**Background**

Joiners and metalworkers scribe circles, step off equal distances and carry sizes from a rule to the work. They need a wing divider compass: two pointed legs joined at one end, with an arc (the wing) that locks them at any span. On wood, card and leather they also want to draw with an ordinary pencil. The tool is held in the hand, at the bench or on site, in dust and with damp hands. An occasional wipe with oil is acceptable.

**Goals**

- Set any span from 2 mm to at least 350 mm between the points.
- Lock and release with finger and thumb, without a tool. Once locked, hold 10 N at a point, pushing the legs together or apart, at any span.
- With the lock slack, the legs stay where they are left and move at 3 to 7 N at the point.
- Take wooden pencils 7 to 8 mm across and up to 175 mm long, and hold them against a 15 N push along the pencil.
- Scribe on mild steel. The points are at least 45 HRC over their last 10 mm, so that they can be reground.

**Constraints**

- Volume: 8,000 a year.
- Closed and without a pencil, the tool fits a drawer compartment of 330 x 90 x 25 mm.
- Mass: at most 350 g, for use in one hand.
- Each point takes 30 N along its leg and 10 N of scribing drag, square to the plane of the legs, without lasting damage.
- Price: a middle-priced tool, bought to last. Cost matters, but not ahead of a steady hinge and a firm lock.
- Processes and suppliers are open.

**Design reasoning**

## What the spans and the drawer fix

A 350 mm span at a right angle needs legs of about 250 mm, and the compartment allows 330 mm overall. I take 300 mm overall, with the points 285 mm from the pivot.

That length is a long lever. The loads that matter are:

- 10 N of drag square to the legs, which bends the thin parts of the hinge.
- 10 N in the plane of the legs, which puts 2.85 N m on the lock.
- 30 N along a leg, which lands on the tip.

## Choices weighed

| Choice | Taken | Alternative | Why it loses |
|---|---|---|---|
| Hinge | Tongue between two cheeks | Half-lapped heads, 3 mm each | Simpler, and thicker at the root. But only the rivet's grip then keeps drag from prying the heads apart |
| Hinge friction | Rivet and springy washer | Screw and nut | The user could adjust it, but it adds threads and a nut that must be kept from turning |
| Wing radius | 62.5 mm | 35 mm | Neater, but holds only about 9 N at full opening |
| Pencil | Sleeve fixed beside one point | Exchangeable leg end | A loose part to lose, and a joint close to the point |

## A hinge that has to share 6 mm

The tongue and cheeks split the leg's thickness. The root section is slanted and 12.8 mm wide. Under 10 N of drag:

- Tongue, 2.5 mm: 10 x 269 / (12.8 x 2.5² / 6) = about 200 MPa.
- Cheeks, 1.75 mm each: 10 x 269 / 2 / (12.8 x 1.75² / 6) = about 206 MPa.

The split is therefore balanced. C45 yields at about 340 MPa, so by these sums alone the hinge starts to bend at about 17 N. Legs of 5 mm would raise the stress by (6/5)², to almost 300 MPa. Legs of 8 mm would bring the tool to about 380 g, over the limit.

The shoulder and the slit's floor lie 18.0 mm from the pivot, and the other head's corner sweeps at 15.9 mm. That leaves room for a 1.5 mm radius at the tongue's root.

## Friction that survives some wear

A flat washer would leave little but the rivet's own stretch as a spring: 700 N x 6 mm / (28 mm² x 210,000 MPa) = 0.0007 mm. The first wear of the faces would use that up. I hollow the washer so that it stands on its rim and bends 0.02 mm. I estimate 700 N for that, still to be tested. Two faces at a friction coefficient of 0.15 and a mean radius of about 6.5 mm give 2 x 0.15 x 700 x 6.5 = 1.4 N m, or 4.8 N at the point.

The journal is 5.97 mm in 6 mm holes. Only a thinner spigot is upset, so the journal doesn't swell and bind. With the wing locked, 0.03 mm of play in one leg shows as 0.03 x (285 - 62.5) / 62.5 = 0.11 mm at the point. A smaller wing would magnify it more.

## Locking the wing by finger and thumb

I reckon on 0.4 N m at an M4 thumb screw. With friction of 0.15 at thread and collar, it presses with 0.4 N m / 0.96 mm = about 420 N. One face of the wing then grips with 63 N.

The worst place is full opening, where the wing pulls along the chord between rivet and screw, 39 mm from the pivot. There the grip is worth 63 x 39 / 285 = 8.6 N at the point. The hinge adds 4.8 N, for about 13 N in all.

The slot is 4.6 mm wide for the 4 mm screw. It lets the legs open to 92 degrees, where the screw's plain neck meets its end. When closing, the points meet first, because the inner edges stand 0.3 mm off the pivot axis.

## Getting a lead near the point

The leg's outer edge tapers at 6.5 degrees over its last part. A sleeve on that taper leans the pencil toward the point and its top away from the leg. The lead lands 7 to 8 mm outside the steel point, so the user sets the span to the lead. A new 175 mm pencil ends about 110 mm from the pivot, clear of the wing.

The bore is 8.2 mm. The clamp screw reaches 2.5 mm into it, which leaves 5.7 mm, so it grips a 7 mm pencil with travel to spare.

## Materials and processes at 8,000 a year

Simple blanking and heading tools pay at this volume; forging dies for flat bars don't. Both legs start from one blank, so that die makes 16,000 a year.

| Piece | Material | Process | What it asks of the shape |
|---|---|---|---|
| Fork leg | C45, oiled | Blank, mill edges, drill, slit, harden and grind point | Slit open on three sides |
| Tongue leg | C45, oiled | The same, but head milled to a tongue, and tapped | Straight shoulder with a root radius |
| Pivot rivet | S235 | Turn; spin over the end | Spigot thinner than the journal |
| Pivot washer | S355 | Turn, then hollow the underside | A flat land at the rim |
| Wing | C45, chrome plated | Pierce and blank, harden and temper | Slot and hole wider than the 2 mm strip |
| Wing rivet | C10C, zinc plated | Cold-head | Small head, no undercut |
| Thumb screw | 11SMnPb30, blackened | Turn, knurl, thread | Plain neck where the thread ends |
| Pencil sleeve | S355 | Turn from tube, cross-drill, tap, weld | Round outside, for a line of contact |
| Pencil screw | 11SMnPb30, zinc plated | Turn, knurl, thread | Plain neck, chamfered tip |

Only stock and grease are bought.

## Order of assembly

1. Finish both legs, points included, then weld the sleeve to the tongue leg while cooled copper jaws protect the point.
2. Grease the tongue and slide it between the cheeks. Its chamfered end leads it in.
3. Fit the pivot rivet and washer, and spin the end over in small steps until the hinge is stiff but smooth.
4. Lay on the wing and fit the thumb screw, which lines up the slot.
5. Set the wing rivet and check the full swing.
6. Fit the pencil screw.

## Check against the brief

| Target | Result | Verdict |
|---|---|---|
| Span 2 to 350 mm | Points meet; 411 mm at 92 degrees | Met |
| Locked, 10 N | About 13 N at full opening, hinge included; 8.6 N once the hinge is worn | New, to be tested; worn, missed |
| Slack, 3 to 7 N | 4.8 N, set at riveting | To be tested |
| Pencils 7 to 8 mm | 8.2 mm bore, closing to 5.7 mm | Met |
| Pencil, 15 N push | 0.1 N m on M3 presses with about 167 N; two sides at 0.2 hold 67 N | To be tested |
| 45 HRC over 10 mm | 53 HRC over 11 mm on both legs, if 7 mm is clear enough of the weld | To be measured on a welded leg |
| 330 x 90 x 25 mm | 300 x 80 x 20 mm | Met |
| 350 g | Legs 33 cm³, or 257 g; about 300 g in all | Met |
| 30 N along a leg | 30 / (0.2 x 0.2) = 750 MPa on the tip; even at 45 HRC the steel's strength is about 1,400 MPa, but soft C45 would not bear it | Met |
| 10 N drag | About 206 MPa in the cheeks, against 340, without the notch at the slit's square corners or the bending as the rivet closes the play | Not shown; both to be worked out before release |
| Middle price | – | Not costed |
| Dust, damp hands | Bare steel relies on the oil wipe, the lock on finger grip | Rust, grit in the hinge and damp grip to be tested |

The tongue leg's hard zone has to stay about 7 mm clear of the weld. The sleeve therefore ends 18 mm from the tip, which leaves 18 - 7 = 11 mm to harden. A sleeve 4 mm nearer the point would leave only 7 mm, and fewer regrinds than the brief's 10 mm allows.

Weak spots, of which I accept all but the first:
- The hinge has no adjuster. When worn, it is tightened by peening the rivet again. Until then the wing alone holds about 8.6 N at full opening, short of 10 N. That stays open: the thumb screw needs a larger knob, for about 0.47 N m, or the wing a larger radius. Wear of only 0.02 x (1 - 3 / 4.8) = 0.0075 mm also takes the slack legs below 3 N, so the washer must become a softer spring.
- The hinge faces are not hardened.
- Even without the slit's notch and the bending from riveting, drag of about 17 N would bend the tongue or the cheeks.

design.py (build123d, millimetres) builds the pieces and their assembly, and ends with product, the parts list, where each made piece names the folder of its shop programs. Its other words: bodies: what moves as one, the first standing still; joins: how the copies of a body hold; joints: a tree, each at 0 in the pose drawn; after: joints that move first; holds_by: the pair that keeps a setting, or hand, or load; stops: copies that meet at the end of a range; order: each copy with the way it comes from, and how far; show: about six seconds of the product at work; stands: false if it is held, hung or bolted down; set: formed after fitting; comes_out: pulls right out; yearly: how many are made in a year; spec: the ratings, loads, sizes and flows of such a product.

FILE: design.py
"""Wing divider with a riveted friction hinge, an arc lock and a pencil clamp."""
from math import asin, degrees, radians, tan

from build123d import *


# Legs: X runs from the pivot to the point, Y toward the outer edge; the mid-plane lies on Z = 0
LENGTH, LEG_W, LEG_T, LEG_EDGE = 300, 10.5, 6, 0.3
INNER_Y = 0.3  # the inner edges stand off the pivot, so that the points meet first
OUTER_Y = INNER_Y + LEG_W
HEAD_X, HEAD_R = -4, OUTER_Y  # the head's round end
TIP_X = HEAD_X - HEAD_R + LENGTH
ROOT_X, SLANT = 19.5, 35  # the slanted edge from leg to head
ROOT_R = 3.5
CORNER_X = ROOT_X - (HEAD_R + INNER_Y) * tan(radians(SLANT))
BEVEL_X, BEVEL_L, BEVEL = 100, 25, 1.8  # stopped bevels that fade toward the point
TAPER_X, TAPER_ANGLE, TAPER_R = 212, 6.5, 200  # the outer edge curves in
THIN_X, THIN_ANGLE = 245, 2.5  # both faces fall toward the point
POINT_L, TIP_LAND = 7, 0.2
POINT_X = TIP_X - POINT_L
POINT_W = LEG_W - (POINT_X - TAPER_X) * tan(radians(TAPER_ANGLE))
POINT_T = LEG_T - 2 * (POINT_X - THIN_X) * tan(radians(THIN_ANGLE))

# Hinge: the rivet is set in small steps until the cheeks grip the tongue with 1.4 N m, or 5 N at the point
TONGUE_T, SHOULDER_X = 2.5, 22  # also the slit's sizes: an H9/h9 push fit, whose play the rivet closes
SHOULDER = Plane(Location((SHOULDER_X, 0), SLANT) * Rot(X=90))  # cuts across the tongue's shoulder, or the slit's floor
SHOULDER_R, LEAD_IN = 1.5, 0.4  # radius at the tongue's root, and chamfer round its end
DISC_D, DISC_H, DISC_BEVEL = 16.5, 3, 2.2  # the rivet's head, and the washer behind
HOLLOW_D, HOLLOW_H = 13, 1.4  # the washer stands on its rim, and is the hinge's spring
WASHER_FLEX = 0.02  # bent so far by the rivet, it presses with 700 N
PIVOT_D, PIVOT_PLAY, PIVOT_L = 6, 0.03, 7  # the journal ends clear of the hollow's floor
SPIGOT_D, WASHER_HOLE_D, SINK_D = 4, 4.1, 6  # only the rivet's thin end is upset, into the washer
SPUN_H = 0.5  # the upset end stands proud, so that the riveter never bears on the washer
NECK_R, MOUTH = 0.2, 0.3  # radius under a rivet's head, and the chamfer that clears it

# Wing: an arc about the pivot; its angles count from the fork leg's X
WING_R, WING_W, WING_T, SLOT_W = 62.5, 12.5, 2, 4.6
WING_START, SLOT_START, WING_END = -4, 4, 97
HOLE_ANGLE = degrees(asin((INNER_Y + LEG_W / 2) / WING_R))
HOLE = Vector(WING_R, 0).rotate(Axis.Z, HOLE_ANGLE)  # where the wing crosses the middle of a leg
RIVET_HEAD_D, RIVET_HEAD_H, RIVET_HEAD_R = 5.2, 1.4, 1.1
RIVET_D, RIVET_HOLE_D, TAIL_D, TAIL_H = 3, 3.2, 4.8, 1.5  # once set, the shank fills both holes

# Thumb screw
KNOB_D, KNOB_H, KNOB_TEETH = 11.5, 6, 45
COLLAR_D, COLLAR_H = 9.5, 2.5
LOCK_D, LOCK_PITCH, LOCK_L = 4, 0.7, 7.5  # M4, ends just inside the leg's back
LOCK_NECK = 1.5  # plain shank, which meets the slot's end
KNURL_DEPTH, KNURL_EDGE = 0.3, 0.4

# Pencil clamp
SLEEVE_BORE = 8.2  # takes standard pencils of 7 to 8 mm
SLEEVE_D = 11
SLEEVE_WALL = (SLEEVE_D - SLEEVE_BORE) / 2
SLEEVE_L, SLEEVE_EDGE = 10, 0.4
SLEEVE_AT = 50.5  # from the start of the taper to the sleeve's middle; the weld stays 18 mm from the tip
CLAMP_HEAD_D, CLAMP_HEAD_H, CLAMP_TEETH, DIAMOND_ANGLE = 7, 3, 28, 30
CLAMP_D, CLAMP_PITCH, CLAMP_L = 3, 0.5, 5  # M3
CLAMP_NECK = 1.1  # with no pencil in, the screw goes in as far as this plain shank

OPENING = 42.5
LEAST_OPENING = -2 * degrees(INNER_Y / TIP_X)
FULL_OPENING = WING_END - HOLE_ANGLE + degrees((SLOT_W - LOCK_D) / 2 / WING_R)


def leg(head_t):
    """What both legs share: outline, point, broken edges, stopped bevels, and the pivot hole for a head head_t thick."""
    with BuildPart() as part:
        with BuildSketch() as plan:
            with BuildLine():
                Polyline((HEAD_X, -HEAD_R), (CORNER_X, -HEAD_R), (ROOT_X, INNER_Y), (TIP_X, INNER_Y),
                         (TIP_X, INNER_Y + TIP_LAND), (POINT_X, INNER_Y + POINT_W), (TAPER_X, OUTER_Y), (HEAD_X, OUTER_Y))
                CenterArc((HEAD_X, 0), HEAD_R, 90, 180)
            make_face()
            fillet(plan.vertices().sort_by_distance((TAPER_X, OUTER_Y))[0], TAPER_R)
            fillet(plan.vertices().sort_by_distance((ROOT_X, INNER_Y))[0], ROOT_R)
        extrude(amount=LEG_T / 2)
        with BuildSketch(Plane.XZ):
            Polygon((THIN_X, LEG_T / 2), (POINT_X, POINT_T / 2), (TIP_X, TIP_LAND / 2), (TIP_X, LEG_T / 2), align=None)
        extrude(amount=-LEG_W, mode=Mode.SUBTRACT)
        face, fall = part.faces().sort_by(Axis.Z)[-2:]
        chamfer((face.edges() + fall.edges()).filter_by(Axis.Y, reverse=True), LEG_EDGE)
        with BuildSketch(Plane.YZ.offset(BEVEL_X)):
            with Locations((INNER_Y, LEG_T / 2), (OUTER_Y, LEG_T / 2)):
                RegularPolygon(BEVEL, 4)
        extrude(amount=BEVEL_L, dir=(BEVEL_L, 0, BEVEL), mode=Mode.SUBTRACT)
        mirror(about=Plane.XY)
        with Locations(Plane.XY.offset(head_t / 2), Plane.YX.offset(head_t / 2)):
            CounterSinkHole(PIVOT_D / 2, PIVOT_D / 2 + MOUTH, counter_sink_angle=90)
    return part.part


def make_fork_leg():
    with BuildPart() as part:
        add(leg(LEG_T))
        with BuildSketch(SHOULDER):  # the slit's floor is slanted
            Rectangle(4 * LEG_W, TONGUE_T, align=(Align.MAX, Align.CENTER))
        extrude(amount=3 * LEG_W, both=True, mode=Mode.SUBTRACT)
        with Locations(HOLE):
            Hole(RIVET_HOLE_D / 2)
    return part.part


def make_tongue_leg():
    with BuildPart() as part:
        add(leg(TONGUE_T))
        with BuildSketch(SHOULDER):
            with GridLocations(0, TONGUE_T + LEG_T, 1, 2):
                RectangleRounded(4 * LEG_W, LEG_T, SHOULDER_R, align=(Align.MAX, Align.CENTER))
        extrude(amount=3 * LEG_W, both=True, mode=Mode.SUBTRACT)
        with BuildSketch(Plane.YZ.offset(HEAD_X)):
            with Locations((HEAD_R, TONGUE_T / 2), (HEAD_R, -TONGUE_T / 2)):
                RegularPolygon(LEAD_IN, 4)
        revolve(axis=Axis(Pos(X=HEAD_X)), revolution_arc=180, mode=Mode.SUBTRACT)
        with Locations(HOLE):
            Hole(LOCK_D / 2)  # tapped M4
    return part.part


def make_pivot_rivet():
    journal, spigot, grip = (PIVOT_D - PIVOT_PLAY) / 2, WASHER_HOLE_D / 2, LEG_T + DISC_H - WASHER_FLEX
    with BuildPart() as part:
        with BuildSketch(Plane.XZ) as section:  # the tail fills the washer's countersink
            Polygon((0, DISC_H), (0, -grip - SPUN_H), (SINK_D / 2 - SPUN_H, -grip - SPUN_H), (SINK_D / 2, -grip),
                    (spigot, SINK_D / 2 - spigot - grip), (spigot, -PIVOT_L), (journal, -PIVOT_L), (journal, 0),
                    (DISC_D / 2, 0), (DISC_D / 2, DISC_H - DISC_BEVEL), (DISC_D / 2 - DISC_BEVEL, DISC_H), align=None)
            fillet(section.vertices().sort_by_distance((journal, 0))[0], NECK_R)
        revolve()
    return part.part


def make_pivot_washer():
    with BuildPart() as part:
        with BuildSketch():
            Circle(DISC_D / 2)
        extrude(amount=DISC_H)
        chamfer(part.edges().sort_by(Axis.Z)[-1], DISC_BEVEL)
        with Locations(Plane.YX):
            Hole(HOLLOW_D / 2, HOLLOW_H)
        with Locations((0, 0, DISC_H)):
            CounterSinkHole(WASHER_HOLE_D / 2, SINK_D / 2, counter_sink_angle=90)
    return part.part


def make_wing():
    with BuildPart() as part:
        with BuildSketch():
            with BuildLine(mode=Mode.PRIVATE):
                band = CenterArc((0, 0), WING_R, WING_START, WING_END - WING_START)
                slot = CenterArc((0, 0), WING_R, SLOT_START, WING_END - SLOT_START)
            SlotArc(band, WING_W)
            SlotArc(slot, SLOT_W, mode=Mode.SUBTRACT)
            with Locations((HOLE.X, -HOLE.Y)):
                Circle(RIVET_HOLE_D / 2, mode=Mode.SUBTRACT)
        extrude(amount=WING_T)
    return part.part


def make_wing_rivet():
    shank, grip = RIVET_HOLE_D / 2, WING_T + LEG_T
    crown, tail = (RIVET_HEAD_D / 2, RIVET_HEAD_H), (TAIL_D / 2, -grip - TAIL_H)
    with BuildPart() as part:
        with BuildSketch(Plane.XZ) as section:  # the tail is upset on the leg's back
            Polygon((0, RIVET_HEAD_H), (0, -grip - TAIL_H), tail, (TAIL_D / 2, -grip), (shank, -grip), (shank, 0),
                    (RIVET_HEAD_D / 2, 0), crown, align=None)
            fillet(section.vertices().sort_by_distance(crown)[0], RIVET_HEAD_R)
            fillet(section.vertices().sort_by_distance(tail)[0], TAIL_H / 2)
        revolve()
    return part.part


def thread_root(d, pitch):
    """The diameter of a screw's tip: just under the thread's core."""
    return d - 1.4 * pitch


def screw_shank(d, pitch, length):
    """A shank below Z = 0, with a chamfered tip."""
    with BuildPart() as part:
        with BuildSketch():
            Circle(d / 2)
        extrude(amount=-length)
        chamfer(part.edges().sort_by(Axis.Z)[0], (d - thread_root(d, pitch)) / 2)
    return part.part


def make_thumb_screw():
    with BuildPart() as part:
        with BuildSketch(Plane.XY.offset(COLLAR_H)):
            Circle(KNOB_D / 2)
        extrude(amount=KNOB_H)
        chamfer(part.edges().filter_by(GeomType.CIRCLE), KNURL_EDGE)
        with BuildSketch(Plane.XY.offset(COLLAR_H)):  # straight knurl
            with PolarLocations(KNOB_D / 2, KNOB_TEETH):
                RegularPolygon(KNURL_DEPTH, 4)
        extrude(amount=KNOB_H, mode=Mode.SUBTRACT)
        with BuildSketch():
            Circle(COLLAR_D / 2)
        extrude(amount=COLLAR_H)
        add(screw_shank(LOCK_D, LOCK_PITCH, LOCK_L))
    return part.part


def make_pencil_sleeve():
    with BuildPart() as part:
        with BuildSketch():
            Circle(SLEEVE_D / 2)
            Circle(SLEEVE_BORE / 2, mode=Mode.SUBTRACT)
        extrude(amount=SLEEVE_L / 2, both=True)
        chamfer(part.edges().filter_by(GeomType.CIRCLE), SLEEVE_EDGE)
        with BuildSketch(Plane.YZ):  # tapped M3
            Circle(CLAMP_D / 2)
        extrude(amount=SLEEVE_D, mode=Mode.SUBTRACT)
    return part.part


def make_pencil_screw():
    with BuildPart() as part:
        with BuildSketch():
            Circle(CLAMP_HEAD_D / 2)
        extrude(amount=CLAMP_HEAD_H)
        chamfer(part.edges().filter_by(GeomType.CIRCLE), KNURL_EDGE)
        for lean in (DIAMOND_ANGLE, -DIAMOND_ANGLE):  # diamond knurl
            groove = Pos(Z=CLAMP_HEAD_H / 2) * Rot(X=lean)
            with BuildSketch(*[place * groove for place in PolarLocations(CLAMP_HEAD_D / 2, CLAMP_TEETH)]):
                RegularPolygon(KNURL_DEPTH, 4)
            extrude(amount=CLAMP_HEAD_H, both=True, mode=Mode.SUBTRACT)
        add(screw_shank(CLAMP_D, CLAMP_PITCH, CLAMP_L))
    return part.part


# Places: the legs are level, the wing on top, the pivot rivet on the floor; the fork leg is turned over
PIVOT = Pos(Z=SPUN_H + DISC_H - WASHER_FLEX + LEG_T / 2) * Rot(Z=180)
FORK = PIVOT * Rot(X=180)
TONGUE = PIVOT * Rot(Z=OPENING)
FRONT = PIVOT * Pos(Z=LEG_T / 2)
LOCK = TONGUE * Pos(HOLE.X, HOLE.Y, LEG_T / 2 + WING_T)
TAPER = TONGUE * Pos(TAPER_X, OUTER_Y) * Rot(Z=-TAPER_ANGLE)
SLEEVE = TAPER * Pos(SLEEVE_AT, SLEEVE_D / 2) * Plane.YZ.location
CLAMP = SLEEVE * Pos(X=SLEEVE_D / 2 + CLAMP_NECK) * Rot(Y=90)

if __name__ == "__main__":
    assembly = Compound(children=[
        FORK * make_fork_leg(),  # Fork leg-1
        TONGUE * make_tongue_leg(),  # Tongue leg-1
        FRONT * make_pivot_rivet(),  # Pivot rivet-1
        FORK * Pos(Z=LEG_T / 2 - WASHER_FLEX) * make_pivot_washer(),  # Pivot washer-1
        FRONT * make_wing(),  # Wing-1
        FRONT * Pos(HOLE.X, -HOLE.Y, WING_T) * make_wing_rivet(),  # Wing rivet-1
        LOCK * make_thumb_screw(),  # Thumb screw-1
        SLEEVE * make_pencil_sleeve(),  # Pencil sleeve-1
        CLAMP * make_pencil_screw(),  # Pencil screw-1
    ])

UP, DOWN, OUTWARD = [0, 0, 1], [0, 0, -1], CLAMP.z_axis.direction
SHUT, WIDE = LEAST_OPENING - OPENING, FULL_OPENING - OPENING
LOCK_OUT = 360 * (LOCK_L - WING_T) / LOCK_PITCH
BORE_CLEAR, CLAMP_OUT = (360 * (gap - CLAMP_NECK) / CLAMP_PITCH for gap in (CLAMP_L - SLEEVE_WALL, CLAMP_L))
POINT = (TONGUE * Pos(TIP_X, INNER_Y)).position
M4, M3 = {"d": LOCK_D, "pitch": LOCK_PITCH}, {"d": CLAMP_D, "pitch": CLAMP_PITCH}

product = {
    "name": "Wing divider with pencil clamp, 300 mm",
    "yearly": 8000,
    "pieces": {
        "Fork leg": {"folder": "fork_leg", "material": "steel C45", "finish": "steel"},
        "Tongue leg": {"folder": "tongue_leg", "material": "steel C45", "finish": "steel",
                       "threads": [{**M4, "male": False, "from": HOLE + (0, 0, LEG_T / 2), "to": HOLE - (0, 0, LEG_T / 2)}]},
        "Pivot rivet": {"folder": "pivot_rivet", "material": "mild steel S235", "finish": "steel", "set": True},
        "Pivot washer": {"folder": "pivot_washer", "material": "structural steel S355", "finish": "steel"},
        "Wing": {"folder": "wing", "material": "steel C45", "finish": "chrome"},
        "Wing rivet": {"folder": "wing_rivet", "material": "cold-heading steel C10C", "finish": "zinc steel", "set": True},
        "Thumb screw": {"folder": "thumb_screw", "material": "free-cutting steel 11SMnPb30", "finish": "blackened steel",
                        "threads": [{**M4, "male": True, "from": [0, 0, -LOCK_NECK], "to": [0, 0, -LOCK_L]}]},
        "Pencil sleeve": {"folder": "pencil_sleeve", "material": "structural steel S355", "finish": "steel",
                          "threads": [{**M3, "male": False, "from": [SLEEVE_D / 2, 0, 0], "to": [SLEEVE_BORE / 2, 0, 0]}]},
        "Pencil screw": {"folder": "pencil_screw", "material": "free-cutting steel 11SMnPb30", "finish": "zinc steel",
                         "threads": [{**M3, "male": True, "from": [0, 0, -CLAMP_NECK], "to": [0, 0, -CLAMP_L]}]},
    },
    "bodies": {
        # the wing can swivel stiffly on its one rivet, and so follows the screw
        "fork leg": ["Fork leg-1", "Pivot rivet-1", "Pivot washer-1", "Wing-1", "Wing rivet-1"],
        "tongue leg": ["Tongue leg-1", "Pencil sleeve-1"],
        "thumb screw": ["Thumb screw-1"],
        "pencil screw": ["Pencil screw-1"],
    },
    "joins": [
        # projection weld along the tube's line of contact, with a preheat and a temper pulse; copper jaws keep the point cool
        ["Pencil sleeve-1", "Tongue leg-1", "weld"],
        ["Pivot rivet-1", "Pivot washer-1", "stake"],
        ["Wing rivet-1", "Fork leg-1", "stake"],
    ],
    "joints": [
        # the riveted cheeks hold the tongue while the span is set; the thumb screw then locks it
        {"name": "spread", "type": "hinge", "on": "fork leg", "moves": "tongue leg", "at": PIVOT.position, "axis": UP,
         "range": [SHUT, WIDE], "after": {"lock": 180}, "holds_by": ["Fork leg-1", "Tongue leg-1"]},
        {"name": "lock", "type": "screw", "on": "tongue leg", "moves": "thumb screw", "at": LOCK.position, "axis": UP,
         "pitch": LOCK_PITCH, "range": [0, LOCK_OUT], "comes_out": True, "holds_by": ["Thumb screw-1", "Wing-1"]},
        {"name": "clamp", "type": "screw", "on": "tongue leg", "moves": "pencil screw", "at": CLAMP.position, "axis": OUTWARD,
         "pitch": CLAMP_PITCH, "range": [0, CLAMP_OUT], "comes_out": True},
    ],
    "stops": [
        {"joint": "spread", "at": SHUT, "between": ["Tongue leg-1", "Fork leg-1"]},
        {"joint": "spread", "at": WIDE, "between": ["Thumb screw-1", "Wing-1"]},
        {"joint": "lock", "at": 0, "between": ["Thumb screw-1", "Wing-1"]},
    ],
    "order": [
        {"put": ["Tongue leg-1"]},  # its point already hardened and ground
        {"put": ["Pencil sleeve-1"], "from": OUTWARD, "travel": 20},
        {"put": ["Fork leg-1"], "from": -TONGUE.x_axis.direction, "travel": 50},  # over the tongue's chamfered end
        {"put": ["Pivot rivet-1"], "from": UP, "travel": 20},
        {"put": ["Pivot washer-1"], "from": DOWN, "travel": 15},  # the pivot rivet is set now
        {"put": ["Wing-1"], "from": UP, "travel": 15},
        {"put": ["Thumb screw-1"], "from": UP, "travel": 20},  # lines the slot up for riveting
        {"put": ["Wing rivet-1"], "from": UP, "travel": 20},
        {"put": ["Pencil screw-1"], "from": OUTWARD, "travel": 15},
    ],
    "show": [
        {"move": {"lock": 360}, "seconds": 0.7},
        {"move": {"spread": SHUT}, "seconds": 1.1},
        {"move": {"spread": WIDE}, "seconds": 1.7},
        {"move": {"spread": 0}, "seconds": 1.1},
        {"move": {"lock": 0}, "seconds": 0.7},
        {"move": {"clamp": BORE_CLEAR}, "seconds": 0.7},
        {"move": {"clamp": 0}, "seconds": 0.7},
    ],
    "stands": False,  # held in the hand
    "spec": {"size": [LENGTH, None, None], "grams": 300, "loads": [
        {"on": "Tongue leg-1", "newtons": 30, "at": POINT, "way": -TONGUE.x_axis.direction},  # pressed into the work
        {"on": "Tongue leg-1", "newtons": 10, "at": POINT, "way": TONGUE.y_axis.direction},  # against the lock
        {"on": "Tongue leg-1", "newtons": 10, "at": POINT, "way": UP},  # the drag of scribing
        {"on": "Pencil sleeve-1", "newtons": 15, "way": -SLEEVE.z_axis.direction},  # the push on a pencil
    ]},
}
